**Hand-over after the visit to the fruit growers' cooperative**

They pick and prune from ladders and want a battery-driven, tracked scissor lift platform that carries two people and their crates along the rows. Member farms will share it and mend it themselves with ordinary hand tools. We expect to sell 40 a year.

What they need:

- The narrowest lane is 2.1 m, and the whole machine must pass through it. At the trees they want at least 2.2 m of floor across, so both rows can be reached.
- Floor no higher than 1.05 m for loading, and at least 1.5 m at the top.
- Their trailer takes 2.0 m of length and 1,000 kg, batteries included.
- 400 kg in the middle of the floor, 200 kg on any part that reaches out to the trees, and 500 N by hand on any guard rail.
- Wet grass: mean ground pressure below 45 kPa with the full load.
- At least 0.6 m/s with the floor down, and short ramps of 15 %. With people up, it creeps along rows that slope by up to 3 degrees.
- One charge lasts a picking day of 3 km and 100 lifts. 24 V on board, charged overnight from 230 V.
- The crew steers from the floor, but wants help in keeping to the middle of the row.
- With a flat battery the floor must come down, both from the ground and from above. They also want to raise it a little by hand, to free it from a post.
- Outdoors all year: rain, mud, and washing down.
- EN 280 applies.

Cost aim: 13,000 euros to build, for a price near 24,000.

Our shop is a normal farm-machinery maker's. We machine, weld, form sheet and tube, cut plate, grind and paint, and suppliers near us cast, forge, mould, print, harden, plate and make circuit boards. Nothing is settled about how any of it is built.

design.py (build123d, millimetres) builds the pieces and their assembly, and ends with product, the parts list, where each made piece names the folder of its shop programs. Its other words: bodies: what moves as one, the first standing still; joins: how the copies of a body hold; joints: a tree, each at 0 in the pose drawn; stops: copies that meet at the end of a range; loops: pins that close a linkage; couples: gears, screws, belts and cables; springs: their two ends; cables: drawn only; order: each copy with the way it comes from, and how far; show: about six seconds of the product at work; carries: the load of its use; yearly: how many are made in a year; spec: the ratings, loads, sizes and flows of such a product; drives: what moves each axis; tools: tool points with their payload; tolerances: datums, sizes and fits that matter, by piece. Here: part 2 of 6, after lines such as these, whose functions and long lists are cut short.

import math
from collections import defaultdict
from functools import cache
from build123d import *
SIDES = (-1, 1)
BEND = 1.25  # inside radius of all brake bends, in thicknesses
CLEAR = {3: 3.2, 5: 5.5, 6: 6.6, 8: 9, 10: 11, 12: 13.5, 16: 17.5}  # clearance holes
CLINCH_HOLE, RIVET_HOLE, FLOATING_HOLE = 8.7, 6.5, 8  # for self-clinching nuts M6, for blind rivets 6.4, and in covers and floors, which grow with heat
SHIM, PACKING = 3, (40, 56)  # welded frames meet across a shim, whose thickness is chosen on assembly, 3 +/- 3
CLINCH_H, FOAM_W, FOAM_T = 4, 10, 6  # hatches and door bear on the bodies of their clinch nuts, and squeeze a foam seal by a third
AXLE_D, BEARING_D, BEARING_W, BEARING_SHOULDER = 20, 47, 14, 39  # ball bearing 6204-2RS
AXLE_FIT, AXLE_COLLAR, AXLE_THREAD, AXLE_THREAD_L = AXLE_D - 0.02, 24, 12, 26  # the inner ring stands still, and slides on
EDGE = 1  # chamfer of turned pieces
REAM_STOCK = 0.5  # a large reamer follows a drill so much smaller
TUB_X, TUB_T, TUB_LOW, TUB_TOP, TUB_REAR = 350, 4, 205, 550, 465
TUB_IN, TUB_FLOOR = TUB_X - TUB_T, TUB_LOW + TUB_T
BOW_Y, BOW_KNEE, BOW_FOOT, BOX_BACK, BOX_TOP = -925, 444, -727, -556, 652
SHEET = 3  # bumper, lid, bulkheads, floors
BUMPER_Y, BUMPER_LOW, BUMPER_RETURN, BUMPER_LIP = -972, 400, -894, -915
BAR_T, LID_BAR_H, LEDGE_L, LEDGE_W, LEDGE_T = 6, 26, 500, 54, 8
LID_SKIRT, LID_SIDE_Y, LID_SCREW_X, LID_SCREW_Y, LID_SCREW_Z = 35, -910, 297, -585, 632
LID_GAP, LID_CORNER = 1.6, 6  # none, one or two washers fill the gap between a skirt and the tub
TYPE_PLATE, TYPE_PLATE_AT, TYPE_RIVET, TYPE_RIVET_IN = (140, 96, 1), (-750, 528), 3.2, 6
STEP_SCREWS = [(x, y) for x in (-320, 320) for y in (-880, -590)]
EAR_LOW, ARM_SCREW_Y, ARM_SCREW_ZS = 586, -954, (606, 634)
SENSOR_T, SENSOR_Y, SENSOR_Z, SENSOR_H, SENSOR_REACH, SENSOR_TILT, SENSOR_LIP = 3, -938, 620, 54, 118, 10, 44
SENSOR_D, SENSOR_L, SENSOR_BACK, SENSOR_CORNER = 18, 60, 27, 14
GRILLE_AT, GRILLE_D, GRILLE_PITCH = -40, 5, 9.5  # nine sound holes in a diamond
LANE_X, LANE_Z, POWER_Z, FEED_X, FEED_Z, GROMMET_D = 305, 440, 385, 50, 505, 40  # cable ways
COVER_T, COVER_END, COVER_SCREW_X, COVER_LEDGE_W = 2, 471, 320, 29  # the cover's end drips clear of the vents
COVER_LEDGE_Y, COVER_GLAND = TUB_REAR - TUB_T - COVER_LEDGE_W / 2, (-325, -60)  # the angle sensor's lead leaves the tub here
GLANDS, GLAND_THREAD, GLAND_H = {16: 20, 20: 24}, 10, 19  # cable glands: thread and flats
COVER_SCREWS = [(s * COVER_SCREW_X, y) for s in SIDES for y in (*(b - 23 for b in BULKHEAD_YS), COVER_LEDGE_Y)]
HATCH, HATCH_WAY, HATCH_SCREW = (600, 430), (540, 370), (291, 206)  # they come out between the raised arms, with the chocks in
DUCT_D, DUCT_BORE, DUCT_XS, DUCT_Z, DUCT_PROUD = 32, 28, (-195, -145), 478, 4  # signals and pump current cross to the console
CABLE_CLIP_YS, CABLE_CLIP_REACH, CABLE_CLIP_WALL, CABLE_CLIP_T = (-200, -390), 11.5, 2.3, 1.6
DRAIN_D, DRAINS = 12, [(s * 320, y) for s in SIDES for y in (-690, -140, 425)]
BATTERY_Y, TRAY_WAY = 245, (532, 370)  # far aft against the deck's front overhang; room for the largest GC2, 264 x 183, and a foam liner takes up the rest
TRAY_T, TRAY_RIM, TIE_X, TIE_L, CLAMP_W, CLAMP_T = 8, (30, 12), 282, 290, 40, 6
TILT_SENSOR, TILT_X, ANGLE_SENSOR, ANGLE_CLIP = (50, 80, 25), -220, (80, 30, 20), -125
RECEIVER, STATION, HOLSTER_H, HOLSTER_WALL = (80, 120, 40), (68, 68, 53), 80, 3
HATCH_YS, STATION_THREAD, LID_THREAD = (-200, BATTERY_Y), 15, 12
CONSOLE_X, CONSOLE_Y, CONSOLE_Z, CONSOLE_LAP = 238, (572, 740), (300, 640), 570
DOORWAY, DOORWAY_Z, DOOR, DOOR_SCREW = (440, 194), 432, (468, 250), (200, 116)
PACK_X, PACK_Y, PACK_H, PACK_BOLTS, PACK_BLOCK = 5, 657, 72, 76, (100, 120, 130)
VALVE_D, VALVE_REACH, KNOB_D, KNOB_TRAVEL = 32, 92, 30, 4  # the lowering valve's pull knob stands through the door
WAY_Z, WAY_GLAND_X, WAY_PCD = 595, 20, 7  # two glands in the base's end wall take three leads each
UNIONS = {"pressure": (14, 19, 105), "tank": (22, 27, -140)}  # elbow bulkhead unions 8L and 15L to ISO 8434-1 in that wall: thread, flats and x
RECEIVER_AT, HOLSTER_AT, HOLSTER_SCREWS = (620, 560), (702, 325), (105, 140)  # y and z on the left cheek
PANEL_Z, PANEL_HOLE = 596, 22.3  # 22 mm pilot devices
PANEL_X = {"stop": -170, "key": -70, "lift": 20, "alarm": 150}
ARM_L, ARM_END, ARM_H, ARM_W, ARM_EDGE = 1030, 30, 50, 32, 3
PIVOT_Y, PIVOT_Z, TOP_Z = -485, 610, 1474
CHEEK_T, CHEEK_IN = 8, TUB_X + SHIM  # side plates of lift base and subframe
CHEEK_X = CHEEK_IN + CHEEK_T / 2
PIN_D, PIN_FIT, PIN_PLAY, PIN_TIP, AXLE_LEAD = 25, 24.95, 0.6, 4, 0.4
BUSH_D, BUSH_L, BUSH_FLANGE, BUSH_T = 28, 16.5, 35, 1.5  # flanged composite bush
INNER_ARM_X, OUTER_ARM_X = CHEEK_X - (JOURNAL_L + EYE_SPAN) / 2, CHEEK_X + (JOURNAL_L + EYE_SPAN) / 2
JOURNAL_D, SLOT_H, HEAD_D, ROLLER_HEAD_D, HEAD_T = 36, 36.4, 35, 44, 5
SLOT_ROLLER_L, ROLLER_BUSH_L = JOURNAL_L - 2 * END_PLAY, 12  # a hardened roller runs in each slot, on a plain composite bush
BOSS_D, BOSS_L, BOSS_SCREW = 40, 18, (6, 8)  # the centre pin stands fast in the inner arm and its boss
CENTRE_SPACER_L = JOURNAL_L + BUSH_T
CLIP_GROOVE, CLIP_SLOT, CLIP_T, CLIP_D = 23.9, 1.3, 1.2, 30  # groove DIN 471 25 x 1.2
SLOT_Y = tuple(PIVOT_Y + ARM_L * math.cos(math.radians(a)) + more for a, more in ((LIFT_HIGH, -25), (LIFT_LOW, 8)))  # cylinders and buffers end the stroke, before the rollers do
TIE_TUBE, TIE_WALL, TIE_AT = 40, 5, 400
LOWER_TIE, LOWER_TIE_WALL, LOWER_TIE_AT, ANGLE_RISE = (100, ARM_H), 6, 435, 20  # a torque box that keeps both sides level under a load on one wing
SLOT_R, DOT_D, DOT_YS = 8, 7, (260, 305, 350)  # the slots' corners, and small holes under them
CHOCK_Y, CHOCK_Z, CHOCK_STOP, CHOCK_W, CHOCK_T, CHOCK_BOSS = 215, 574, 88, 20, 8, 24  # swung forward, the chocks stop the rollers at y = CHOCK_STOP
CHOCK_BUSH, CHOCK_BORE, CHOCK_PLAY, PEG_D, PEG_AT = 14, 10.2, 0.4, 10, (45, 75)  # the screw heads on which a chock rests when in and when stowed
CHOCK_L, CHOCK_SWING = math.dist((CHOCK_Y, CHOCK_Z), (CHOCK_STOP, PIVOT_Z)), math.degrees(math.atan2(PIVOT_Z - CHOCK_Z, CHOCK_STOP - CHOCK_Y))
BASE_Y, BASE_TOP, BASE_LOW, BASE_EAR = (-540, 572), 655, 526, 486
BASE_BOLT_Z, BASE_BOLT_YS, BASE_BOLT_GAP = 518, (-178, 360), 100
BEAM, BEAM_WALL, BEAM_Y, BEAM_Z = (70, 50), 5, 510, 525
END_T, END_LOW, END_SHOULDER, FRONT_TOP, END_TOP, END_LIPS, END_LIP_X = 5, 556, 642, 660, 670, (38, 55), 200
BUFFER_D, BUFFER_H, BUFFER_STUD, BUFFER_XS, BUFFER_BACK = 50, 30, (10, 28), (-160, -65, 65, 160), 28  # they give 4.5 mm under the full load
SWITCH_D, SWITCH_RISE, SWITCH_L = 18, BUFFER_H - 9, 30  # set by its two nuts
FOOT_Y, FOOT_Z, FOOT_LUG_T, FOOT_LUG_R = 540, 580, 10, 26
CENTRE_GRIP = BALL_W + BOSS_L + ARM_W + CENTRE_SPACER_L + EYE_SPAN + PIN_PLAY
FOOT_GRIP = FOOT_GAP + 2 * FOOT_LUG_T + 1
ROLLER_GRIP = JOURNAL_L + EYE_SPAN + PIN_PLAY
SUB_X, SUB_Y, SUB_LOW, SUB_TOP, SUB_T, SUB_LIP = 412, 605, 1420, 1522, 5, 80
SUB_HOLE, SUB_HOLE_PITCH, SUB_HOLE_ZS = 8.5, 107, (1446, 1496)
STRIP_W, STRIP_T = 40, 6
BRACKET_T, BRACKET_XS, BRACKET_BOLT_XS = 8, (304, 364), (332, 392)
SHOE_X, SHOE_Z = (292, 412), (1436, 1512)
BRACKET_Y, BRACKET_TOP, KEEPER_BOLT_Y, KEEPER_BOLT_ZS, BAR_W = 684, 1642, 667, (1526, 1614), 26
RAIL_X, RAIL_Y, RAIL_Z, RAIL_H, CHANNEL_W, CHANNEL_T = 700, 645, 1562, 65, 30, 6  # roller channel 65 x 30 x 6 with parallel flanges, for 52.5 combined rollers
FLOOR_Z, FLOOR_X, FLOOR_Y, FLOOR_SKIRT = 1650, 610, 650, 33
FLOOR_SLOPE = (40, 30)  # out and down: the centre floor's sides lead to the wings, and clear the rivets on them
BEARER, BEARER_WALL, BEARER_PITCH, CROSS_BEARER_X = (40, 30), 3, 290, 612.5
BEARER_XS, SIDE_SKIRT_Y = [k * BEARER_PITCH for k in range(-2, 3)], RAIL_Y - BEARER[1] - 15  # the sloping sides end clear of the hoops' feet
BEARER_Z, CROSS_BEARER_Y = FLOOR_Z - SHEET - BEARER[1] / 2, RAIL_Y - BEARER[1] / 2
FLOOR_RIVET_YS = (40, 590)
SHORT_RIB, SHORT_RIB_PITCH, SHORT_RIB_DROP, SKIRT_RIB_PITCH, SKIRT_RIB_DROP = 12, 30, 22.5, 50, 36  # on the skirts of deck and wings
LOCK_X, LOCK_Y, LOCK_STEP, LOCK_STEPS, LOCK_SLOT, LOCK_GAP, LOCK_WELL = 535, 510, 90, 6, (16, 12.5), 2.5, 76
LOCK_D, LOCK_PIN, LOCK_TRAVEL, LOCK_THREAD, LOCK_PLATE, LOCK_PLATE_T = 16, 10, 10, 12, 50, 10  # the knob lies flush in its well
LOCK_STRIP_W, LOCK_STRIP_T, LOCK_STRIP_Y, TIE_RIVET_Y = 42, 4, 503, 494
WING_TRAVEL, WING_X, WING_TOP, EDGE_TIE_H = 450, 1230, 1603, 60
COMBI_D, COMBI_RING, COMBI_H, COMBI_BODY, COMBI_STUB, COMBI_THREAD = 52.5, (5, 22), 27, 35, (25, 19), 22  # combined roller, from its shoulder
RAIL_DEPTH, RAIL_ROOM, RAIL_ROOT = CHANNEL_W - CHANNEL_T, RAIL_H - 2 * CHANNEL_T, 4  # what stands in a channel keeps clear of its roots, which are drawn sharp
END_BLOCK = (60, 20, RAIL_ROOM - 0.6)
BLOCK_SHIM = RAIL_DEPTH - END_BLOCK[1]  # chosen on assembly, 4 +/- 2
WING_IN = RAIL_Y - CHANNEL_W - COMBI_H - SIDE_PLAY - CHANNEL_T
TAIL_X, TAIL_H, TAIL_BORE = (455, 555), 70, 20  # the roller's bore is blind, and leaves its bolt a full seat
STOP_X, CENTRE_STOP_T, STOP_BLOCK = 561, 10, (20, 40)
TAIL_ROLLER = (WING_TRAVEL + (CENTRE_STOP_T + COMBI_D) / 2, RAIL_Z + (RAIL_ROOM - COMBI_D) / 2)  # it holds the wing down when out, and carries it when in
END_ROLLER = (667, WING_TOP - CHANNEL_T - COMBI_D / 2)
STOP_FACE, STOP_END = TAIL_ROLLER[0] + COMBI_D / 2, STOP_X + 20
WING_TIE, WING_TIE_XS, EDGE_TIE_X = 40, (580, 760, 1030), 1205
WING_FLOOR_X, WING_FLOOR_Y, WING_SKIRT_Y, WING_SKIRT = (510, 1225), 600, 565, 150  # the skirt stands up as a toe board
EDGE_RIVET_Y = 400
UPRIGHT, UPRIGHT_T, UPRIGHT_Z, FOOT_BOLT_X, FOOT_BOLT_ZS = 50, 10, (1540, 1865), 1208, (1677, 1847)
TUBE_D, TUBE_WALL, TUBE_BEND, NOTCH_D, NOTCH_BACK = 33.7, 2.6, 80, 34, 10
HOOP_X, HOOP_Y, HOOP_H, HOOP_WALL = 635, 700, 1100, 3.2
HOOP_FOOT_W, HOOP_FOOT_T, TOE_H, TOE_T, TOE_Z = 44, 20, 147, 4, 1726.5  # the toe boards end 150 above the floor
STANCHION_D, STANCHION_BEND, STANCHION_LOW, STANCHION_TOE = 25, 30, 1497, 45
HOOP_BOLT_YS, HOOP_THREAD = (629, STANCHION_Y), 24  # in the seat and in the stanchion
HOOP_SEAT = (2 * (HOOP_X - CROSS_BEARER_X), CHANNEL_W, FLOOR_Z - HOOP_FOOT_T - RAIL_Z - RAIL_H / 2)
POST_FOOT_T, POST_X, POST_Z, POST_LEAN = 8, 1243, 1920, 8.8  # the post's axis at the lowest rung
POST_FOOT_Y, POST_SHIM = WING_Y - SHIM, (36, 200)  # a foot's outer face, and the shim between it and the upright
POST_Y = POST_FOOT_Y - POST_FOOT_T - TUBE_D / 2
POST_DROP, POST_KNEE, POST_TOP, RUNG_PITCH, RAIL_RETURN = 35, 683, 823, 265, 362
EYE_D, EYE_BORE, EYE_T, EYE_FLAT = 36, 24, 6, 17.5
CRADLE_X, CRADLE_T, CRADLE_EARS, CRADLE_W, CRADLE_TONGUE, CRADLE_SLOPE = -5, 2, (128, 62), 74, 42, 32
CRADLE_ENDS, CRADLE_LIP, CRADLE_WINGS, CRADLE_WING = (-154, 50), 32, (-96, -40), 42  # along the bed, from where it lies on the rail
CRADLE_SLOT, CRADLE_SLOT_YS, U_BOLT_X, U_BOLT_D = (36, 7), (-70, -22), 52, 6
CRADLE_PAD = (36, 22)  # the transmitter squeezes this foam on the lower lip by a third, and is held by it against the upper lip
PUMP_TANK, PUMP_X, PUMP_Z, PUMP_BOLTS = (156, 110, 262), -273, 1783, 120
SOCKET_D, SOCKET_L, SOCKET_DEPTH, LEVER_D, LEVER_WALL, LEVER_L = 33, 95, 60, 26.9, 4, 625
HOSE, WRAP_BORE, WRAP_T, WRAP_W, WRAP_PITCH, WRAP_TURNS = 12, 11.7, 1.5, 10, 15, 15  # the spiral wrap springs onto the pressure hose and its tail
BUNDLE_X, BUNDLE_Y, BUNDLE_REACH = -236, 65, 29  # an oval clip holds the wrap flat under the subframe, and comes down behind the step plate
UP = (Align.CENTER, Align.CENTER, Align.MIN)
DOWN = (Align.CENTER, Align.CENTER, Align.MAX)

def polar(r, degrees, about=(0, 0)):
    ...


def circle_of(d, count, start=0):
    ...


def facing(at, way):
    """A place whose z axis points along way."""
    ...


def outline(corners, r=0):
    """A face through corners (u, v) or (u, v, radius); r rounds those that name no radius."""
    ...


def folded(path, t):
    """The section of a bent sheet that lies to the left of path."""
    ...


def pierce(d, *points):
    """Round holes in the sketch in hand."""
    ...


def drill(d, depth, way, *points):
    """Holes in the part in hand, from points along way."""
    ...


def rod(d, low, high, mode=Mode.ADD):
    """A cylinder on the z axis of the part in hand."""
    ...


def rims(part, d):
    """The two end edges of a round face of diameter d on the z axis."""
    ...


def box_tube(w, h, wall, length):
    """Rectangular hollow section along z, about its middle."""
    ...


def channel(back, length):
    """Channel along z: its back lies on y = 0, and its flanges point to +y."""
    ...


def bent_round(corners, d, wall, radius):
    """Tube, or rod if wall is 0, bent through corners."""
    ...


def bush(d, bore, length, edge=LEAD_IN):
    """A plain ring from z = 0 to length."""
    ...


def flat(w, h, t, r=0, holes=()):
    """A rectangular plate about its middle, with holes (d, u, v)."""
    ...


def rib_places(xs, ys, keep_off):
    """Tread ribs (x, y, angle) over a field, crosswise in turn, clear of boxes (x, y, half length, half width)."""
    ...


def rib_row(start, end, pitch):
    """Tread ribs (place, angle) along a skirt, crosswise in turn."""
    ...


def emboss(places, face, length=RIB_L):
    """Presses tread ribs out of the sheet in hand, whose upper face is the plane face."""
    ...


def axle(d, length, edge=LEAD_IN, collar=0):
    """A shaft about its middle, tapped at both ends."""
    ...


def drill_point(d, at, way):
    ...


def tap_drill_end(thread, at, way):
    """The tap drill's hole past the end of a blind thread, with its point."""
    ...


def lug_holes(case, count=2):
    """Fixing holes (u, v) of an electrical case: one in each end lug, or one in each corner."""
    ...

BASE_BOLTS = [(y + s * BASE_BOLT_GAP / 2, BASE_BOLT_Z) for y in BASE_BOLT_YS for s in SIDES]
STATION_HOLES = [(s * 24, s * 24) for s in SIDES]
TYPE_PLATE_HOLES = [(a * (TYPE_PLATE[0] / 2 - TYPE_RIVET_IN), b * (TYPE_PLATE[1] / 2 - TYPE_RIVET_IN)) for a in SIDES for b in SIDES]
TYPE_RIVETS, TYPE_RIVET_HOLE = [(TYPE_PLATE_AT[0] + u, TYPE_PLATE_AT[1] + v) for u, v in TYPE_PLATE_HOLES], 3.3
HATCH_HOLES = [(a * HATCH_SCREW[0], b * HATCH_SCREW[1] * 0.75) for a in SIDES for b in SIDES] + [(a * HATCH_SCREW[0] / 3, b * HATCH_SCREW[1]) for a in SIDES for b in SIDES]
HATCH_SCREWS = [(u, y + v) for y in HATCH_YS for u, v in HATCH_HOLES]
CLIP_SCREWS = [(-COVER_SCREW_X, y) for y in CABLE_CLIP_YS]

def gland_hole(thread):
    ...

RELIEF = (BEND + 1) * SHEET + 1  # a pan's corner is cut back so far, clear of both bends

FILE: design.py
@cache
def make_lid():
    x, top = TUB_X + LID_GAP + SHEET, BOX_TOP + SHEET
    with BuildPart() as lid:
        with BuildSketch(Plane.YZ):
            add(folded([(BOX_BACK, top), (BUMPER_Y - SHEET, top), (BUMPER_Y - SHEET, top - LID_SKIRT)], SHEET))
        extrude(amount=x - RELIEF, both=True)
        fillet(lid.edges().filter_by(Axis.Y).group_by(Axis.Z)[0], LID_CORNER)
        with BuildSketch(Plane.XZ.offset(-BOX_BACK)):
            add(folded([(x, top - LID_SKIRT), (x, top), (-x, top), (-x, top - LID_SKIRT)], SHEET))
        extrude(amount=BOX_BACK - LID_SIDE_Y)
        drill(FLOATING_HOLE, SHEET, (0, -1, 0), *[(s * LID_SCREW_X, BUMPER_Y, LID_SCREW_Z) for s in SIDES])
        for s in SIDES:
            drill(FLOATING_HOLE, SHEET, (s, 0, 0), (s * (x - SHEET), LID_SCREW_Y, LID_SCREW_Z))
        drill(CLINCH_HOLE, SHEET, (0, 0, -1), *[(u, v, top) for u, v in STEP_SCREWS])
    return lid.part


STEP_X, STEP_Y = TUB_IN - 1, (BUMPER_Y + 4, BOX_BACK)
STEP_RIBS = rib_places((35 - STEP_X, STEP_X - 35), (STEP_Y[0] + 50, STEP_Y[1] - 50), [(x, y, 10, 10) for x, y in STEP_SCREWS])


@cache
def make_step_plate():
    with BuildPart() as step:
        with BuildSketch():
            add(outline([(-STEP_X, STEP_Y[0]), (STEP_X, STEP_Y[0]), (STEP_X, STEP_Y[1]), (-STEP_X, STEP_Y[1])]))
            pierce(FLOATING_HOLE, *STEP_SCREWS)
        extrude(amount=SHEET)
        emboss(STEP_RIBS, Plane.XY.offset(SHEET))
    return step.part


@cache
def make_tub_cover():
    with BuildPart() as cover:
        with BuildSketch():
            add(outline([(-TUB_X, BOX_BACK + 1), (TUB_X, BOX_BACK + 1), (TUB_X, COVER_END), (-TUB_X, COVER_END)], 5))
            pierce(FLOATING_HOLE, *COVER_SCREWS)
            pierce(CLINCH_HOLE, *HATCH_SCREWS, *CLIP_SCREWS)
            pierce(gland_hole(16), COVER_GLAND)
            with Locations(*[(0, y) for y in HATCH_YS]):
                RectangleRounded(*HATCH_WAY, 15, mode=Mode.SUBTRACT)
        extrude(amount=COVER_T)
    return cover.part


@cache
def make_hatch():
    return flat(*HATCH, SHEET, 15, [(FLOATING_HOLE, *p) for p in HATCH_HOLES])


SENSOR_TIP = Rot(0, -SENSOR_TILT, 0) * Pos(SENSOR_REACH, 0, 0)


@cache
def make_right_sensor_arm():
    """Its origin is where the plane of the arm's front face meets the tub's side."""
    bend, h = (BEND + 1) * SENSOR_T + 2, SENSOR_H / 2
    tip = [(SENSOR_TIP * Pos(-bend, 0, z)).position for z in (-h, h)]
    with BuildPart() as arm:
        with BuildSketch():
            add(folded([(bend, SENSOR_T), (0, SENSOR_T), (0, BUMPER_Y + 6 - SENSOR_Y)], SENSOR_T))
        extrude(amount=h, both=True)
        with BuildSketch(Plane.XZ):
            add(outline([(bend, -h), *[(p.X, p.Z) for p in tip], (bend, h)]))
        extrude(amount=-SENSOR_T)
        with BuildSketch(Plane(SENSOR_TIP)):
            add(folded([(-bend, 0), (0, 0), (0, SENSOR_LIP)], SENSOR_T))
        extrude(amount=h, both=True)
        fillet(arm.edges().filter_by(lambda e: abs(e.length - SENSOR_T) < 1e-3).group_by(Axis.Y)[-1], SENSOR_CORNER)
        with BuildSketch(Plane(SENSOR_TIP * Pos(GRILLE_AT, 0, 0) * Rot(90, 0, 45))):
            with GridLocations(GRILLE_PITCH, GRILLE_PITCH, 3, 3):
                Circle(GRILLE_D / 2)
        extrude(amount=-SENSOR_T, mode=Mode.SUBTRACT)
        drill(CLEAR[6], SENSOR_T, (1, 0, 0), *[(0, ARM_SCREW_Y - SENSOR_Y, z - SENSOR_Z) for z in ARM_SCREW_ZS])
        with Locations(SENSOR_TIP * facing((0, SENSOR_BACK, 0), (1, 0, 0))):
            Cylinder(SENSOR_D / 2 + 0.25, SENSOR_T, align=DOWN, mode=Mode.SUBTRACT)
    return arm.part


@cache
def make_left_sensor_arm():
    return mirror(make_right_sensor_arm(), Plane.YZ)


@cache
def make_battery_tray():
    w, h = TRAY_WAY
    with BuildPart() as tray:
        with BuildSketch():
            RectangleRounded(w + 2 * TRAY_RIM[0], h + 2 * TRAY_RIM[1], 10)
            RectangleRounded(w, h, 4, mode=Mode.SUBTRACT)
            pierce(CLEAR[8] + 1, *[(s * TIE_X, 0) for s in SIDES])
        extrude(amount=TRAY_T)
    return tray.part


@cache
def make_battery_clamp():
    return flat(2 * TIE_X + 30, CLAMP_W, CLAMP_T, 5, [(CLEAR[8] + 1, s * TIE_X, 0) for s in SIDES])


# ================================================================ lift base and scissor
def slot(z):
    with Locations((sum(SLOT_Y) / 2, z)):
        RectangleRounded(SLOT_Y[1] - SLOT_Y[0] + SLOT_H, SLOT_H, SLOT_R, mode=Mode.SUBTRACT)


PEG_OFF = (CHOCK_W + PEG_D) / 2
PEGS = [polar(PEG_OFF, CHOCK_SWING + 90, polar(PEG_AT[0], CHOCK_SWING, (CHOCK_Y, CHOCK_Z))), (CHOCK_Y + PEG_AT[1], CHOCK_Z - PEG_OFF)]


@cache
def make_base_plate():
    (front, rear), (first, second) = BASE_Y, BASE_BOLT_YS
    ears = [(first - 135, BASE_LOW, 30), (first - 80, BASE_EAR, 20), (first + 70, BASE_EAR), (first + 90, BASE_LOW), (second - 140, BASE_LOW, 30), (second - 85, BASE_EAR, 20)]
    with BuildPart() as plate:
        with BuildSketch(Plane.YZ):
            add(outline([(front, BASE_LOW, 20), *ears, (rear - 25, BASE_EAR + 8), (rear, BASE_LOW + 20), (rear, BASE_TOP), (front, BASE_TOP)], 10))
            slot(PIVOT_Z)
            pierce(PIN_D, (PIVOT_Y, PIVOT_Z))
            pierce(CLEAR[12], *BASE_BOLTS)
            pierce(10, (CHOCK_Y, CHOCK_Z))
            pierce(6, *PEGS)
            pierce(DOT_D, *[(y, CHOCK_Z) for y in DOT_YS])
            for y in BASE_BOLT_YS:  # T-slots
                add(outline([(y - 7, BASE_EAR + 14), (y + 7, BASE_EAR + 14), (y + 7, TUB_TOP - 5), (y + 25, TUB_TOP - 5), (y + 25, TUB_TOP + 5), (y - 25, TUB_TOP + 5), (y - 25, TUB_TOP - 5), (y - 7, TUB_TOP - 5)], 4), mode=Mode.SUBTRACT)
        extrude(amount=CHEEK_T / 2, both=True)
    return plate.part


@cache
def make_packing_shim():
    return flat(*PACKING, SHIM, 5, [(CLEAR[12] + 0.5, 0, 0)])


@cache
def make_chock():
    """Its origin is its pivot; the notch in its nose takes the roller pin's head."""
    half, flank = CHOCK_W / 2, math.radians(70)
    root = CHOCK_L - ROLLER_HEAD_D / 2 / math.sin(flank)
    tip, boss = root + half / math.tan(flank), CHOCK_BOSS / 2
    with BuildPart() as chock:
        with BuildSketch():
            add(outline([(-boss, -boss, boss - 1), (boss, -boss, 20), (2 * boss, -half, 20), (tip, -half), (root, 0, 5), (tip, half), (2 * boss, half, 20), (boss, boss, 20), (-boss, boss, boss - 1)], 1))
            pierce(CHOCK_BUSH + CHOCK_PLAY, (0, 0))
        extrude(amount=CHOCK_T / 2, both=True)
    return chock.part


@cache
def make_chock_bush():
    return bush(CHOCK_BUSH, CHOCK_BORE, CHOCK_T + CHOCK_PLAY, 0)


@cache
def make_base_beam():
    return box_tube(*BEAM, BEAM_WALL, 2 * CHEEK_IN)


@cache
def make_foot_lug():
    rear, top, r = BEAM_Y + BEAM[0] / 2, BEAM_Z + BEAM[1] / 2, FOOT_LUG_R
    with BuildPart() as lug:
        with BuildSketch(Plane.YZ):
            add(outline([(FOOT_Y - r - 6, top), (rear, top), (rear, top - 40), (FOOT_Y + r, top - 10, 15), (FOOT_Y + r, FOOT_Z + r, r - 2), (FOOT_Y - r + 2, FOOT_Z + r, r - 2)]))
            pierce(PIN_D, (FOOT_Y, FOOT_Z))
        extrude(amount=FOOT_LUG_T / 2, both=True)
    return lug.part


def base_wall(top, lip):
    """Its outer face lies on y = 0, and its lip points to -y."""
    with BuildPart() as wall:
        with BuildSketch(Plane.YZ):
            add(folded([(0, END_LOW), (0, top), (-lip, top)], END_T))
        extrude(amount=END_LIP_X, both=True)
        with Locations((0, -END_T / 2, END_LOW)):
            Box(2 * CHEEK_IN, END_T, END_SHOULDER - END_LOW, align=UP)
    return wall.part


@cache
def make_base_front():
    return base_wall(FRONT_TOP, END_LIPS[0])


@cache
def make_base_end():
    with BuildPart() as end:
        add(base_wall(END_TOP, END_LIPS[1]))
        drill(CLEAR[BUFFER_STUD[0]], END_T, (0, 0, -1), *[(x, -BUFFER_BACK, END_TOP) for x in BUFFER_XS])
        drill(SWITCH_D + 0.5, END_T, (0, 0, -1), (0, -BUFFER_BACK, END_TOP))
        drill(gland_hole(20), END_T, (0, -1, 0), *[(s * WAY_GLAND_X, 0, WAY_Z) for s in SIDES])
        for thread, _, x in UNIONS.values():
            drill(gland_hole(thread), END_T, (0, -1, 0), (x, 0, WAY_Z))
    return end.part


CONSOLE_IN, CONSOLE_FLOOR = CONSOLE_X - SHEET, CONSOLE_Z[0] + TUB_T
DOOR_HOLES = [(k * DOOR_SCREW[0], s * DOOR_SCREW[1]) for k in (-1, 0, 1) for s in SIDES]
DOOR_SCREWS = [(u, CONSOLE_Y[1], DOORWAY_Z + v) for u, v in DOOR_HOLES]
RECEIVER_SCREWS = [(-CONSOLE_X, RECEIVER_AT[0] + u, RECEIVER_AT[1] + v) for u, v in lug_holes(RECEIVER)]
CHEEK_SCREWS = RECEIVER_SCREWS + [(-CONSOLE_X, HOLSTER_AT[0], HOLSTER_AT[1] + v) for v in HOLSTER_SCREWS]
PANEL_AT = {name: facing((x, CONSOLE_Y[1], PANEL_Z), (0, 1, 0)) for name, x in PANEL_X.items()}


@cache
def make_console_tray():
    """Front wall and floor."""
    with BuildPart() as tray:
        with BuildSketch(Plane.YZ):
            add(folded([(CONSOLE_Y[0], CONSOLE_LAP), (CONSOLE_Y[0], CONSOLE_Z[0]), (CONSOLE_Y[1] - SHEET, CONSOLE_Z[0])], TUB_T))
        extrude(amount=CONSOLE_IN, both=True)
        drill(GROMMET_D, TUB_T, (0, 1, 0), *[(x, CONSOLE_Y[0], DUCT_Z) for x in DUCT_XS])
        drill(CLEAR[10], TUB_T, (0, 0, 1), *[(PACK_X + s * PACK_BOLTS / 2, PACK_Y, CONSOLE_Z[0]) for s in SIDES])
        drill(DRAIN_D, TUB_T, (0, 0, 1), *[(s * (CONSOLE_IN - 40), PACK_Y, CONSOLE_Z[0]) for s in SIDES])
    return tray.part


@cache
def make_console_hood():
    """Roof and control panel."""
    with BuildPart() as hood:
        with BuildSketch(Plane.YZ):
            add(folded([(CONSOLE_Y[1], CONSOLE_Z[0]), (CONSOLE_Y[1], CONSOLE_Z[1]), (CONSOLE_Y[0], CONSOLE_Z[1])], SHEET))
        extrude(amount=CONSOLE_IN, both=True)
        with BuildSketch(Plane.XZ.offset(-CONSOLE_Y[1])):
            with Locations((0, DOORWAY_Z)):
                RectangleRounded(*DOORWAY, 6)
        extrude(amount=SHEET, mode=Mode.SUBTRACT)
        drill(CLINCH_HOLE, SHEET, (0, -1, 0), *DOOR_SCREWS)
        drill(PANEL_HOLE, SHEET, (0, -1, 0), *[at.position for at in PANEL_AT.values()])
        drill(CLEAR[5], SHEET, (0, -1, 0), *[(PANEL_AT["stop"] * Pos(u, v)).position for u, v in STATION_HOLES])
    return hood.part


def console_cheek(radio):
    """Its tongue reaches under the base's end wall to the base beam."""
    (front, rear), (low, top), beam = CONSOLE_Y, CONSOLE_Z, BEAM_Y + BEAM[0] / 2
    tongue = [(front, END_LOW), (front - END_T, END_LOW), (beam, BEAM_Z + BEAM[1] / 2 - 8), (beam, BEAM_Z - BEAM[1] / 2 + 8), (front, BEAM_Z - BEAM[1] - 20)]
    with BuildPart() as cheek:
        with BuildSketch(Plane.YZ):
            add(outline([(front, low, (BEND + 1) * TUB_T), (rear, low), (rear, top, (BEND + 1) * SHEET), (front, top), *tongue]))
            if radio:
                pierce(PANEL_HOLE, RECEIVER_AT)
                pierce(CLINCH_HOLE, *[p[1:] for p in CHEEK_SCREWS])
        extrude(amount=SHEET / 2, both=True)
    return cheek.part


@cache
def make_console_cheek():
    return console_cheek(False)


@cache
def make_radio_cheek():
    return console_cheek(True)


@cache
def make_console_door():
    """Its y points up."""
    return flat(*DOOR, COVER_T, 8, [(FLOATING_HOLE, *p) for p in DOOR_HOLES] + [(VALVE_D + 3, PACK_X, CONSOLE_FLOOR + PACK_H - DOORWAY_Z)])


def arm_bar(centre):
    """centre: the bore for the centre pin, or for its bushes."""
    with BuildPart() as arm:
        with BuildSketch():
            RectangleRounded(ARM_H, ARM_W, ARM_EDGE)  # solid
        extrude(amount=ARM_L / 2 + ARM_END, both=True)
        drill(BUSH_D, ARM_W, (0, 1, 0), *[(0, -ARM_W / 2, s * ARM_L / 2) for s in SIDES])
        drill(centre, ARM_W, (0, 1, 0), (0, -ARM_W / 2, 0))
    return arm.part


@cache
def make_inner_arm():
    """Its bores are reamed in line with its fellow's, once the ties and bosses are welded in."""
    return arm_bar(PIN_D)


@cache
def make_outer_arm():
    return arm_bar(BUSH_D)


@cache
def make_arm_boss():
    """It lengthens the centre pin's seat up to the rod end, so that the cylinder's thrust goes into the inner arm through solid steel."""
    with BuildPart() as boss:
        rod(BOSS_D, -BOSS_L / 2, BOSS_L / 2)
        rod(PIN_D, -BOSS_L / 2, BOSS_L / 2, Mode.SUBTRACT)
        drill(BOSS_SCREW[0], BOSS_D / 2, (1, 0, 0), (0, 0, 0))
    return boss.part


@cache
def make_lower_tie():
    """Its x points to its underside, and its y up the arms."""
    with BuildPart() as tie:
        add(box_tube(*LOWER_TIE[::-1], LOWER_TIE_WALL, 2 * INNER_ARM_X - ARM_W))
        drill(5, LOWER_TIE_WALL, (-1, 0, 0), *[(ARM_H / 2, ANGLE_RISE, u) for u, _ in [*lug_holes(ANGLE_SENSOR), (ANGLE_CLIP, 0)]])
    return tie.part


@cache
def make_upper_tie():
    return box_tube(TIE_TUBE, TIE_TUBE, TIE_WALL, 2 * INNER_ARM_X - ARM_W)


@cache
def make_pivot_axle():
    return axle(PIN_FIT, 2 * CHEEK_X + CHEEK_T, AXLE_LEAD)


def pin(grip, head=HEAD_D):
    """A pin whose shank runs from z = 0 up to a retaining ring's groove; its head lies below."""
    with BuildPart() as part:
        rod(head, -HEAD_T, 0)
        rod(PIN_FIT, 0, grip)
        rod(CLIP_GROOVE, grip, grip + CLIP_SLOT)
        rod(PIN_FIT, grip + CLIP_SLOT, grip + CLIP_SLOT + PIN_TIP)
        chamfer([rims(part, head)[0], rims(part, PIN_FIT)[1]], EDGE)
    return part.part


@cache
def make_roller_pin():
    return pin(ROLLER_GRIP, ROLLER_HEAD_D)


@cache
def make_slot_roller():
    return bush(JOURNAL_D, BUSH_D, SLOT_ROLLER_L)


@cache
def make_centre_pin():
    """Its head keeps the rod end on; a bolt and washer in its other end keep the outer arm on."""
    with BuildPart() as part:
        rod(HEAD_D, -HEAD_T, 0)
        rod(PIN_FIT, 0, CENTRE_GRIP)
        chamfer([rims(part, HEAD_D)[0], rims(part, PIN_FIT)[1]], EDGE)
        drill(AXLE_THREAD, AXLE_THREAD_L, (0, 0, -1), (0, 0, CENTRE_GRIP))
        tap_drill_end(AXLE_THREAD, (0, 0, CENTRE_GRIP - AXLE_THREAD_L), (0, 0, -1))
    return part.part


@cache
def make_foot_pin():
    return pin(FOOT_GRIP)


@cache
def make_pin_spacer():
    return bush(HEAD_D, PIN_D + 0.2, CENTRE_SPACER_L)


# ================================================================ subframe and centre deck
@cache
def make_subframe_plate():
    y, low, top = SUB_Y - SUB_T, SUB_LOW + SUB_T, SUB_TOP - SUB_T
    with BuildPart() as plate:
        with BuildSketch(Plane.YZ):
            add(outline([(-y, low), (y, low), (y, top), (-y, top)], 10))
            slot(TOP_Z)
            pierce(SLOT_H, (PIVOT_Y, TOP_Z))
        extrude(amount=CHEEK_T / 2, both=True)
    return plate.part


@cache
def make_subframe_beam():
    """Its outer face lies on y = 0, and its flanges point to +y."""
    with BuildPart() as beam:
        with BuildSketch(Plane.YZ):
            add(folded([(SUB_LIP, SUB_TOP), (0, SUB_TOP), (0, SUB_LOW), (SUB_LIP, SUB_LOW)], SUB_T))
        extrude(amount=SUB_X, both=True)
        drill(CLEAR[12], SUB_T, (0, 1, 0), *[(s * x, 0, TOP_Z) for s in SIDES for x in BRACKET_BOLT_XS])
        drill(SUB_HOLE, SUB_T, (0, 1, 0), *[(k * SUB_HOLE_PITCH, 0, z) for k in range(-2, 3) for z in SUB_HOLE_ZS])
        drill(CLEAR[8], SUB_T, (0, 0, 1), (BUNDLE_X + BUNDLE_REACH, BUNDLE_Y, SUB_LOW))
    return beam.part


@cache
def make_subframe_strip():
    return flat(STRIP_W, 2 * (SUB_Y - SUB_LIP), STRIP_T)


@cache
def make_subframe_web():
    """Closes the rear beam over the buffers."""
    return flat(2 * END_LIP_X, SUB_TOP - SUB_LOW - 2 * SUB_T, SUB_T)


@cache
def make_deck_shoe():
    return flat(SHOE_X[1] - SHOE_X[0], SHOE_Z[1] - SHOE_Z[0], BRACKET_T, 5, [(CLEAR[12] + 0.5, x - sum(SHOE_X) / 2, 0) for x in BRACKET_BOLT_XS])

def deck_bracket(keeper):
    """Drawn for the rear of the deck: it clasps the rail and carries the cross bearer."""
    shoe, low, top, seat = SUB_Y + SHIM + BRACKET_T, RAIL_Z - RAIL_H / 2, RAIL_Z + RAIL_H / 2, BEARER_Z - BEARER[1] / 2
    clasp = [(shoe, low), (RAIL_Y, low), (RAIL_Y, top), (RAIL_Y - CHANNEL_W + 1, top), (RAIL_Y - CHANNEL_W + 1, seat), (RAIL_Y, seat), (RAIL_Y, seat - 4), (FLOOR_Y + 4, seat - 4)]
    with BuildPart() as bracket:
        with BuildSketch(Plane.YZ):
            add(outline([(shoe, SHOE_Z[0] + 4), *clasp, (FLOOR_Y + 4, BRACKET_TOP, 4), (BRACKET_Y, BRACKET_TOP, 8), (BRACKET_Y, low - 25, 20), (shoe + 25, SHOE_Z[0] + 4, 8)]))
            if keeper:
                pierce(CLEAR[10], *[(KEEPER_BOLT_Y, z) for z in KEEPER_BOLT_ZS])
        extrude(amount=BRACKET_T / 2, both=True)
    return bracket.part


@cache
def make_inner_bracket():
    return deck_bracket(False)


@cache
def make_outer_bracket():
    return deck_bracket(True)


@cache
def make_bracket_strap():
    span = KEEPER_BOLT_ZS[1] - KEEPER_BOLT_ZS[0]
    return flat(BAR_W, span + BAR_W + 4, BAR_T, 5, [(CLEAR[10], 0, s * span / 2) for s in SIDES])


@cache
def make_deck_rail():
    """A channel along z; its x is the deck's -z."""
    with BuildPart() as rail:
        add(channel(RAIL_H, 2 * RAIL_X))
        drill(CLEAR[12], CHANNEL_T, (0, 1, 0), *[(RAIL_Z - END_ROLLER[1], 0, s * END_ROLLER[0]) for s in SIDES])
        drill(CLEAR[10], CHANNEL_T, (0, 1, 0), *[(0, 0, s * x) for s in SIDES for x in (STOP_X, STOP_X - WING_TRAVEL)])  # at the inner hole the stop block locks a wing in
    return rail.part


@cache
def make_centre_stop():
    """Its edge on x = 0 lies against the rail's web."""
    h = RAIL_ROOM / 2 - 0.2
    with BuildPart() as stop:
        with BuildSketch():
            add(outline([(0, RAIL_ROOT - h), (RAIL_ROOT, -h), (RAIL_DEPTH, -h), (RAIL_DEPTH, h), (RAIL_ROOT, h), (0, h - RAIL_ROOT)]))
        extrude(amount=CENTRE_STOP_T / 2, both=True)
    return stop.part


@cache
def make_end_block():
    with BuildPart() as block:
        Box(*END_BLOCK)
        drill(COMBI_STUB[0], CHANNEL_W, (0, 1, 0), (0, -CHANNEL_W / 2, END_ROLLER[1] - RAIL_Z))
    return block.part


@cache
def make_block_shim():
    """It holds the end block off the rail's roots, and sets the side roller's play."""
    return flat(END_BLOCK[0], RAIL_ROOM - 2 * RAIL_ROOT, BLOCK_SHIM, 4, [(CLEAR[12], 0, END_ROLLER[1] - RAIL_Z)])


@cache
def make_stop_block():
    with BuildPart() as block:
        Box(STOP_END - STOP_FACE, *STOP_BLOCK)
        drill(10, STOP_BLOCK[0], (0, 1, 0), (STOP_X - (STOP_FACE + STOP_END) / 2, -STOP_BLOCK[0] / 2, 0))
    return block.part


@cache
def make_cross_bearer():
    return box_tube(BEARER[1], BEARER[1], BEARER_WALL, 2 * CROSS_BEARER_X)


@cache
def make_floor_bearer():
    with BuildPart() as bearer:
        add(box_tube(*BEARER, BEARER_WALL, 2 * CROSS_BEARER_Y - BEARER[1]))
        drill(RIVET_HOLE, BEARER_WALL, (0, -1, 0), *[(0, BEARER[1] / 2, s * y) for s in SIDES for y in FLOOR_RIVET_YS])
    return bearer.part


@cache
def make_seam_bearer():
    """Carries the edges where the floor's two halves meet."""
    return box_tube(*BEARER, BEARER_WALL, BEARER_PITCH - BEARER[0])


@cache
def make_lock_plate():
    return flat(LOCK_PLATE, LOCK_PLATE, LOCK_PLATE_T, holes=[(LOCK_D, 0, 0)])


FLOOR_RIVETS = [(x, y) for x in BEARER_XS for y in FLOOR_RIVET_YS]
FLOOR_RIBS = rib_places((45 - FLOOR_X, FLOOR_X - 45), (70, FLOOR_Y - 70), [(x, y, 10, 10) for x, y in FLOOR_RIVETS] + [(LOCK_X, LOCK_Y, LOCK_WELL / 2, LOCK_WELL / 2)])
END_SKIRT_RIBS, SIDE_SKIRT_RIBS = rib_row(35 - FLOOR_X, FLOOR_X - 35, SHORT_RIB_PITCH), rib_row(25, SIDE_SKIRT_Y - 25, SHORT_RIB_PITCH)


@cache
def make_deck_floor():
    """The rear half of the centre floor; its upper face lies on z = 0, and its sides slope down to the wings."""
    out, drop = FLOOR_SLOPE
    with BuildPart() as floor:
        with BuildSketch(Plane.YZ):
            add(folded([(FLOOR_Y, -FLOOR_SKIRT), (FLOOR_Y, 0), (0.5, 0)], SHEET))
        extrude(amount=FLOOR_X - RELIEF, both=True)
        with BuildSketch(Plane.XZ.offset(-0.5)):
            add(folded([(FLOOR_X + out, -drop), (FLOOR_X, 0), (-FLOOR_X, 0), (-FLOOR_X - out, -drop)], SHEET))
        extrude(amount=0.5 - SIDE_SKIRT_Y)
        drill(FLOATING_HOLE, SHEET, (0, 0, -1), *[(x, y, 0) for x, y in FLOOR_RIVETS])
        drill(LOCK_WELL, SHEET, (0, 0, -1), (LOCK_X, LOCK_Y, 0))
        emboss(FLOOR_RIBS, Plane.XY)
        emboss([(x, SHORT_RIB_DROP, a) for x, a in END_SKIRT_RIBS], Plane((0, FLOOR_Y, 0), x_dir=(1, 0, 0), z_dir=(0, 1, 0)), SHORT_RIB)
        for s in SIDES:
            emboss([(s * SHORT_RIB_DROP, y, a) for y, a in SIDE_SKIRT_RIBS], Plane((s * FLOOR_X, 0, 0), x_dir=(out, 0, -s * drop), z_dir=(s * drop, 0, out)), SHORT_RIB)
    return floor.part


# ================================================================ wings
@cache
def make_wing_beam():
    return channel(RAIL_H, WING_X - TAIL_X[1])


def tail_block(side):
    """The roller stands on its face toward side, along y."""
    mouth, way = Vector(TAIL_ROLLER[0] - sum(TAIL_X) / 2, side * CHANNEL_W / 2, TAIL_ROLLER[1] - WING_TOP), (0, -side, 0)
    with BuildPart() as block:
        Box(TAIL_X[1] - TAIL_X[0], CHANNEL_W, TAIL_H, align=DOWN)
        drill(COMBI_STUB[0], TAIL_BORE, way, mouth)
        drill_point(COMBI_STUB[0] - REAM_STOCK, mouth + Vector(way) * TAIL_BORE, way)
        drill(CLEAR[AXLE_THREAD], CHANNEL_W, way, mouth)
    return block.part


@cache
def make_left_hand_tail_block():
    return tail_block(1)


@cache
def make_right_hand_tail_block():
    return tail_block(-1)


@cache
def make_wing_tie():
    with BuildPart() as tie:
        add(box_tube(WING_TIE, WING_TIE, BEARER_WALL, 2 * WING_IN))
        drill(RIVET_HOLE, BEARER_WALL, (0, -1, 0), *[(0, WING_TIE / 2, z) for z in (-TIE_RIVET_Y, 0, TIE_RIVET_Y)])
    return tie.part


@cache
def make_edge_tie():
    with BuildPart() as tie:
        add(box_tube(CHANNEL_W, EDGE_TIE_H, BEARER_WALL, 2 * WING_IN))
        drill(RIVET_HOLE, BEARER_WALL, (0, -1, 0), *[(0, EDGE_TIE_H / 2, s * EDGE_RIVET_Y) for s in SIDES])
    return tie.part


LOCK_XS = [LOCK_X + k * LOCK_STEP for k in range(LOCK_STEPS)]
STRIP_RIVETS = [(x, TIE_RIVET_Y) for x in WING_TIE_XS]
WING_RIVETS = [(x, y) for x in WING_TIE_XS for y in (-TIE_RIVET_Y, 0)] + [(EDGE_TIE_X, s * EDGE_RIVET_Y) for s in SIDES]
WING_RIBS = rib_places((WING_FLOOR_X[0] + 70, WING_FLOOR_X[1] - 60), (50 - WING_FLOOR_Y, LOCK_Y - 45), [(x, y, 10, 10) for x, y in WING_RIVETS])
WING_SKIRT_RIBS = rib_row(35 - WING_SKIRT_Y, WING_SKIRT_Y - 35, SKIRT_RIB_PITCH)


@cache
def make_wing_floor():
    """Drawn for the right wing; its upper face lies on z = 0."""
    inner, outer = WING_FLOOR_X
    with BuildPart() as floor:
        with BuildSketch(Plane.XZ):
            add(folded([(outer - SHEET, WING_SKIRT), (outer - SHEET, 0), (inner, 0)], SHEET))
        extrude(amount=WING_SKIRT_Y, both=True)
        with Locations(((inner + outer - RELIEF) / 2, 0)):
            Box(outer - RELIEF - inner, 2 * WING_FLOOR_Y, SHEET, align=DOWN)
        drill(FLOATING_HOLE, SHEET, (0, 0, -1), *[(x, y, 0) for x, y in WING_RIVETS + STRIP_RIVETS])
        drill(LOCK_SLOT[0] + 2, SHEET, (0, 0, -1), *[(x, LOCK_Y, 0) for x in LOCK_XS])
        emboss(WING_RIBS, Plane.XY)
        emboss([(-SKIRT_RIB_DROP, y, a) for y, a in WING_SKIRT_RIBS], Plane((outer, 0, 0), x_dir=(0, 0, -1), z_dir=(1, 0, 0)))
    return floor.part


@cache
def make_lock_strip():
    with BuildPart() as strip:
        with BuildSketch():
            with Locations(((WING_FLOOR_X[0] + WING_TIE_XS[-1] + 20) / 2, LOCK_STRIP_Y)):
                RectangleRounded(WING_TIE_XS[-1] + 20 - WING_FLOOR_X[0], LOCK_STRIP_W, 6)
            with Locations(*[(x, LOCK_Y) for x in LOCK_XS]):
                SlotOverall(*LOCK_SLOT, rotation=90, mode=Mode.SUBTRACT)
            pierce(RIVET_HOLE + 0.5, *STRIP_RIVETS)
        extrude(amount=LOCK_STRIP_T)
    return strip.part


def upright(leg):
    """An angle along z, tapped in its leg along x (0) or along y (1)."""
    with BuildPart() as angle:
        with BuildSketch():
            add(outline([(0, 0), (UPRIGHT, 0), (UPRIGHT, UPRIGHT_T), (UPRIGHT_T, UPRIGHT_T), (UPRIGHT_T, UPRIGHT), (0, UPRIGHT)]))
        extrude(amount=UPRIGHT_Z[1] - UPRIGHT_Z[0])
        across = FOOT_BOLT_X - WING_X + UPRIGHT
        drill(10, UPRIGHT_T, (leg, 1 - leg, 0), *[(across * (1 - leg), across * leg, z - UPRIGHT_Z[0]) for z in FOOT_BOLT_ZS])
    return angle.part


@cache
def make_left_hand_upright():
    return upright(0)


@cache
def make_right_hand_upright():
    return upright(1)


# ================================================================ guard rails
POST_FRAME = Pos(POST_X, 0, POST_Z) * Rot(0, POST_LEAN, 0)
POST_CRANK = POST_TOP - POST_KNEE
POST_PATH = [(0, 0, -POST_DROP), (0, 0, POST_KNEE), (4 - POST_CRANK, 0, POST_TOP - 4)]
TOP_RAIL_PATH = [(-RAIL_RETURN, -POST_Y, 0), (0, -POST_Y, 0), (0, POST_Y, 0), (-RAIL_RETURN, POST_Y, 0)]
HOOP_PATH = [(-HOOP_X, 0, 0), (-HOOP_X, 0, HOOP_H), (HOOP_X, 0, HOOP_H), (HOOP_X, 0, 0)]
STANCHION_H = FLOOR_Z - HOOP_FOOT_T - STANCHION_LOW
STANCHION_PATH = [(0, 0, 0), (0, 0, -STANCHION_H), (0, -STANCHION_TOE, -STANCHION_H)]
NOTCH_OFF = (NOTCH_D - TUBE_D) / 2


@cache
def make_rail_post():
    with BuildPart() as post:
        add(bent_round(POST_PATH, TUBE_D, TUBE_WALL, TUBE_BEND))
        drill(NOTCH_D, 80, (-1, 0, 0), (40 - POST_CRANK, 0, POST_TOP + NOTCH_OFF))
    return post.part


@cache
def make_top_rail():
    return bent_round(TOP_RAIL_PATH, TUBE_D, TUBE_WALL, TUBE_BEND)


@cache
def make_rung():
    with BuildPart() as rung:
        rod(TUBE_D, NOTCH_BACK - POST_Y, POST_Y - NOTCH_BACK)
        rod(TUBE_D - 2 * TUBE_WALL, -POST_Y, POST_Y, Mode.SUBTRACT)
        drill(NOTCH_D, 2 * TUBE_D, (0, 1, 0), *[(0, -TUBE_D, s * (POST_Y + NOTCH_OFF)) for s in SIDES])
        drill(5, TUBE_D / 2, (0, 1, 0), (0, -TUBE_D / 2, 0))  # vent and drain
    return rung.part


@cache
def make_post_foot():
    tongue = [(POST_FRAME * Pos(x, 0, z)).position for x, z in ((20, -POST_DROP), (20, 62), (-16, 62), (-16, -28))]
    low, inner = FOOT_BOLT_ZS[0] - 36, WING_X - UPRIGHT + 2
    with BuildPart() as foot:
        with BuildSketch(Plane.XZ):
            add(outline([(inner + 4, low), (WING_X + 2, low), *[(p.X, p.Z, r) for p, r in zip(tongue, (0, 6, 6, 4))], (inner, tongue[-1].Z, 14)], 8))
            pierce(CLEAR[10] + 1, *[(FOOT_BOLT_X, z) for z in FOOT_BOLT_ZS])
            with Locations((WING_X + 6, FOOT_BOLT_ZS[1] - 15)):
                SlotOverall(56, 11, rotation=90, mode=Mode.SUBTRACT)
        extrude(amount=POST_FOOT_T / 2, both=True)
    return foot.part


@cache
def make_post_shim():
    return flat(*POST_SHIM, SHIM, 5, [(CLEAR[10] + 1, 0, z - sum(FOOT_BOLT_ZS) / 2) for z in FOOT_BOLT_ZS])


@cache
def make_eye():
    """Its flat lies on x = 0, and the ring stands toward +x."""
    with BuildPart() as eye:
        with BuildSketch():
            with Locations((EYE_FLAT, 0)):
                Circle(EYE_D / 2)
                Circle(EYE_BORE / 2, mode=Mode.SUBTRACT)
            Rectangle(4, EYE_BORE * 0.75, align=(Align.MIN, Align.CENTER))
            split(bisect_by=Plane.YZ)
        extrude(amount=EYE_T / 2, both=True)
    return eye.part


@cache
def make_hoop():
    return bent_round(HOOP_PATH, TUBE_D, HOOP_WALL, TUBE_BEND)


@cache
def make_hoop_foot():
    """Its origin lies under the hoop's leg."""
    reach = HOOP_Y - HOOP_BOLT_YS[0]
    with BuildPart() as foot:
        with BuildSketch():
            with Locations((0, -reach / 2)):
                SlotCenterToCenter(reach, HOOP_FOOT_W, rotation=90)
            pierce(CLEAR[12], *[(0, y - HOOP_Y) for y in HOOP_BOLT_YS])
            pierce(CLEAR[12], (0, 0))  # drains the hoop
        extrude(amount=-HOOP_FOOT_T)
    return foot.part


def hoop_thread(y):
    drill(12, HOOP_THREAD, (0, 0, -1), (0, y, 0))
    tap_drill_end(12, (0, y, -HOOP_THREAD), (0, 0, -1))


@cache
def make_hoop_seat():
    """Stands on the rail behind the stanchion, and leads the hoop's moment into the cross bearer."""
    with BuildPart() as seat:
        Box(*HOOP_SEAT, align=DOWN)
        hoop_thread(HOOP_BOLT_YS[0] - CROSS_BEARER_Y)
    return seat.part


@cache
def make_toe_bar():
    return flat(2 * HOOP_X - TUBE_D, TOE_H, TOE_T, holes=[(CLEAR[10], PUMP_X + s * PUMP_BOLTS / 2, 0) for s in SIDES])


@cache
def make_stanchion():
    with BuildPart() as bar:
        add(bent_round(STANCHION_PATH, STANCHION_D, 0, STANCHION_BEND))
        hoop_thread(0)
    return bar.part


U_BOLT_R = (TUBE_D + U_BOLT_D) / 2


@cache
def make_cradle():
    """The radio transmitter lies on its bed, between two lips and two wings. The bed's underside lies on z = 0, and slopes down toward +y."""
    (head, toe), (high, low), (ear_x, ear_y) = CRADLE_ENDS, CRADLE_WINGS, (size / 2 for size in CRADLE_EARS)
    tongue, waist = CRADLE_TONGUE / 2, CRADLE_W / 2 - (BEND + 1) * CRADLE_T - 1
    half = [(tongue, ear_y + 10), (tongue, ear_y, 6), (ear_x, ear_y, 14), (ear_x, -ear_y, 14), (waist, -ear_y, 3), (waist, high), (tongue, high - 8, 15), (tongue, high - 25)]
    with BuildPart() as cradle:
        with BuildSketch(Plane.YZ):
            add(folded([(head, CRADLE_LIP), (head, 0), (toe, 0), (toe, CRADLE_LIP)], CRADLE_T))
        extrude(amount=tongue, both=True)
        fillet(cradle.edges().filter_by(Axis.Y).group_by(Axis.Z)[-1], 6)
        with BuildSketch():
            add(outline(half + [(-u, *rest) for u, *rest in half[::-1]]))
        extrude(amount=CRADLE_T)
        with BuildSketch(Plane.XZ.offset(-low)):
            add(folded([(-CRADLE_W / 2, CRADLE_WING), (-CRADLE_W / 2, 0), (CRADLE_W / 2, 0), (CRADLE_W / 2, CRADLE_WING)], CRADLE_T))
        extrude(amount=low - high)
        fillet(cradle.edges().filter_by(Axis.X).group_by(Axis.Z)[-1], 4)
        with BuildSketch():
            with Locations(*[(a * U_BOLT_X, b * U_BOLT_R) for a in SIDES for b in SIDES]):
                Circle(CLEAR[U_BOLT_D] / 2)
            with Locations(*[(0, y) for y in CRADLE_SLOT_YS]):
                SlotOverall(*CRADLE_SLOT)
        extrude(amount=CRADLE_T, mode=Mode.SUBTRACT)
    return cradle.part


@cache
def make_pump_lever():
    return bush(LEVER_D, LEVER_D - 2 * LEVER_WALL, LEVER_L, 0)


# ================================================================ standard parts
FLANGE_BOLT = {6: (10, 6.6, 14.2), 8: (13, 8.1, 18), 10: (15, 9.2, 22.3), 12: (16, 11.5, 26.6)}  # DIN 6921: flats, height, flange
FLANGE_NUT = {6: (10, 6, 14.2), 8: (13, 8, 17.9), 10: (15, 10, 21.8), 12: (18, 12, 26)}  # DIN 6923
CAP_HEAD = {3: (5.5, 2.5), 6: (PEG_D, 5), 10: (16, 8)}  # ISO 4762: head, key
BUTTON_HEAD = {5: (9.5, 2.75, 3), 6: (10.5, 3.3, 4)}  # ISO 7380: head, height, key
NUT_M6, NUT_M16 = (10, 5.2), (24, 14.8)  # ISO 4032
SQUEEZE = 1.03  # rubber plugs and grips against their tubes
PANEL_NUTS = {16: (19, 3, 1.5), 18: (24, 4, 1), 20: (24, 3, 1.5), 22: (27, 3, 1.5)}  # flats, height, pitch
WASHER = {6: (18, LID_GAP), 10: (30, 2.5), 12: (37, 3)}  # ISO 7093


def hexagon(flats, low, high, mode=Mode.ADD):
    add(Solid.extrude(Face(Wire.make_polygon([(*p, low) for p in circle_of(flats / math.cos(math.pi / 6), 6)])), (0, 0, high - low)), mode=mode)


def flanged_head(flats, height, flange):
    with BuildPart() as head:
        hexagon(flats, 0, height)
        rod(flange, 0, 0.2 * height)
    return head.part


@cache
def make_flange_bolt(d, length):
    with BuildPart() as bolt:
        add(flanged_head(*FLANGE_BOLT[d]))
        rod(d, -length, 0)
        chamfer(rims(bolt, d)[0], 0.6)
    return bolt.part


@cache
def make_flange_nut(d):
    with BuildPart() as nut:
        add(flanged_head(*FLANGE_NUT[d]))
        rod(d, 0, FLANGE_NUT[d][1], Mode.SUBTRACT)
    return nut.part


@cache
def make_cap_screw(d, length):
    with BuildPart() as screw:
        rod(CAP_HEAD[d][0], 0, d)
        rod(d, -length, 0)
        chamfer([rims(screw, d)[0], rims(screw, CAP_HEAD[d][0])[1]], 0.06 * d)
        hexagon(CAP_HEAD[d][1], 0.45 * d, d, Mode.SUBTRACT)
    return screw.part


@cache
def make_button_screw(d, length):
    head, height, key = BUTTON_HEAD[d]
    with BuildPart() as screw:
        with BuildSketch(Plane.XZ):
            with BuildLine():
                Polyline((0.22 * head, height), (0, height), (0, -length), (d / 2 - 0.6, -length), (d / 2, 0.6 - length), (d / 2, 0), (head / 2, 0), (head / 2, 0.25 * height))
                ThreePointArc((head / 2, 0.25 * height), (0.39 * head, 0.7 * height), (0.22 * head, height))
            make_face()
        revolve(axis=Axis.Z)
        hexagon(key * 0.95, 0.4 * height, height, Mode.SUBTRACT)
    return screw.part


@cache
def make_plain_nut(d, flats, height):
    with BuildPart() as nut:
        hexagon(flats, 0, height)
        rod(d, 0, height, Mode.SUBTRACT)
    return nut.part


@cache
def make_clinch_nut(d):
    with BuildPart() as nut:
        rod(11, 0, CLINCH_H)
        rod(CLINCH_HOLE, -0.9, 0)
        rod(d, -0.9, CLINCH_H, Mode.SUBTRACT)
    return nut.part


RIVET_D, RIVET_HEAD, RIVET_RIM, RIVET_CROWN, RIVET_BULB = 6.4, 13.4, 0.9, 2.7, 9.3


@cache
def make_blind_rivet(grip, d=RIVET_D):
    """Drawn as set, with the stub of its mandrel in it."""
    r, mandrel, head, rim, crown, bulb = (size * d / RIVET_D for size in (RIVET_D / 2, 2, RIVET_HEAD / 2, RIVET_RIM, RIVET_CROWN, RIVET_BULB / 2))
    with BuildPart() as rivet:
        with BuildSketch(Plane.XZ):
            with BuildLine():
                Polyline((mandrel, crown), (mandrel, rim), (0, rim), (0, -grip - 1.4 * d), (mandrel, -grip - 1.4 * d), (bulb, -grip - 0.4 * d), (bulb, -grip), (r, -grip), (r, 0), (head, 0), (head, rim))
                ThreePointArc((head, rim), (0.65 * head, 0.8 * crown), (mandrel, crown))
            make_face()
        revolve(axis=Axis.Z)
    return rivet.part


@cache
def make_type_plate():
    return flat(*TYPE_PLATE, 3, [(TYPE_RIVET_HOLE, *p) for p in TYPE_PLATE_HOLES])


RING_TERMINAL_T, RING_TERMINAL_L = 0.8, 21.5


@cache
def make_ring_terminal():
    with BuildPart() as terminal:
        with BuildSketch():
            Circle(6)
            Rectangle(12, 3.4, align=(Align.MIN, Align.CENTER))
            pierce(6.4, (0, 0))
        extrude(amount=RING_TERMINAL_T)
        with BuildSketch(Plane((11, 0, 2), z_dir=(1, 0, 0))):
            Circle(2.45)
            Circle(1.2, mode=Mode.SUBTRACT)
        extrude(amount=RING_TERMINAL_L - 11)
    return terminal.part


GLAND_WAYS = tuple(circle_of(WAY_PCD, 3, 30))


@cache
def make_cable_gland(thread, cable, ways=((0, 0),)):
    """Its shoulder seats on z = 0; drawn closed on its cables."""
    with BuildPart() as gland:
        rod(thread, -GLAND_THREAD, GLAND_H)
        hexagon(GLANDS[thread], 0, 4)
        hexagon(GLANDS[thread], 8, 16)
        drill(cable, GLAND_THREAD + GLAND_H, (0, 0, -1), *[(*p, GLAND_H) for p in ways])
    return gland.part


@cache
def make_cable_duct():
    return bush(DUCT_D, DUCT_BORE, CONSOLE_Y[0] - TUB_REAR + 2 * (TUB_T + DUCT_PROUD))


@cache
def make_foam_seal(opening):
    """Tape stuck round an opening (w, h), drawn at its free thickness."""
    with BuildPart() as seal:
        with BuildSketch():
            RectangleRounded(opening[0] + 2 + 2 * FOAM_W, opening[1] + 2 + 2 * FOAM_W, 6 + FOAM_W)
            RectangleRounded(opening[0] + 2, opening[1] + 2, 6, mode=Mode.SUBTRACT)
        extrude(amount=FOAM_T)
    return seal.part


@cache
def make_tray_liner():
    with BuildPart() as liner:
        with BuildSketch():
            RectangleRounded(*TRAY_WAY, 4)
            RectangleRounded(TRAY_WAY[0] - 2 * FOAM_T, TRAY_WAY[1] - 2 * FOAM_T, 6, mode=Mode.SUBTRACT)
        extrude(amount=TRAY_T)
    return liner.part


@cache
def make_cradle_pad():
    """Drawn at its free thickness."""
    return flat(*CRADLE_PAD, FOAM_T)


@cache
def make_shim_ring(bore, d):
    return bush(d, bore + 0.1, SHIM, 0)


@cache
def make_cable_clip(cable=5, reach=CABLE_CLIP_REACH, screw=6, width=None):
    """Its screw is at the origin, and the cable runs along y beside it; with a width its loop is oval."""
    r = cable / 2 + CABLE_CLIP_WALL
    with BuildPart() as clip:
        with BuildSketch(Plane.XZ):
            with Locations((-reach, 0)):
                Rectangle(reach + 1.25 * screw, CABLE_CLIP_T, align=(Align.MIN, Align.MIN))
            with Locations((-reach, r)):
                if width:
                    SlotOverall(width + 2 * CABLE_CLIP_WALL, 2 * r)
                    SlotOverall(width, cable, mode=Mode.SUBTRACT)
                else:
                    Circle(r)
                    Circle(cable / 2, mode=Mode.SUBTRACT)
        extrude(amount=1.25 * screw, both=True)
        rod(screw + 0.4, 0, CABLE_CLIP_T, Mode.SUBTRACT)
    return clip.part


@cache
def make_hose_wrap():
    with BuildPart() as wrap:
        with BuildLine() as path:
            Helix(WRAP_PITCH, WRAP_TURNS * WRAP_PITCH, (WRAP_BORE + WRAP_T) / 2)
        with BuildSketch(Plane.XZ):
            with Locations(((WRAP_BORE + WRAP_T) / 2, 0)):
                Rectangle(WRAP_T, WRAP_W)
        sweep(path=path.wire(), is_frenet=True)
    return wrap.part


@cache
def make_washer(d):
    return bush(WASHER[d][0], d + (1 if d > 10 else 0.5), WASHER[d][1], 0)


@cache
def make_threaded_rod(d, length):
    with BuildPart() as bar:
        rod(d, -length, 0)
    return bar.part


RACE_D = 28.6  # where the rings of a 6204 part


@cache
def make_bearing_outer():
    return bush(BEARING_D, RACE_D + 0.2, BEARING_W, 0.3)


@cache
def make_bearing_inner():
    return bush(RACE_D, AXLE_D, BEARING_W, 0)
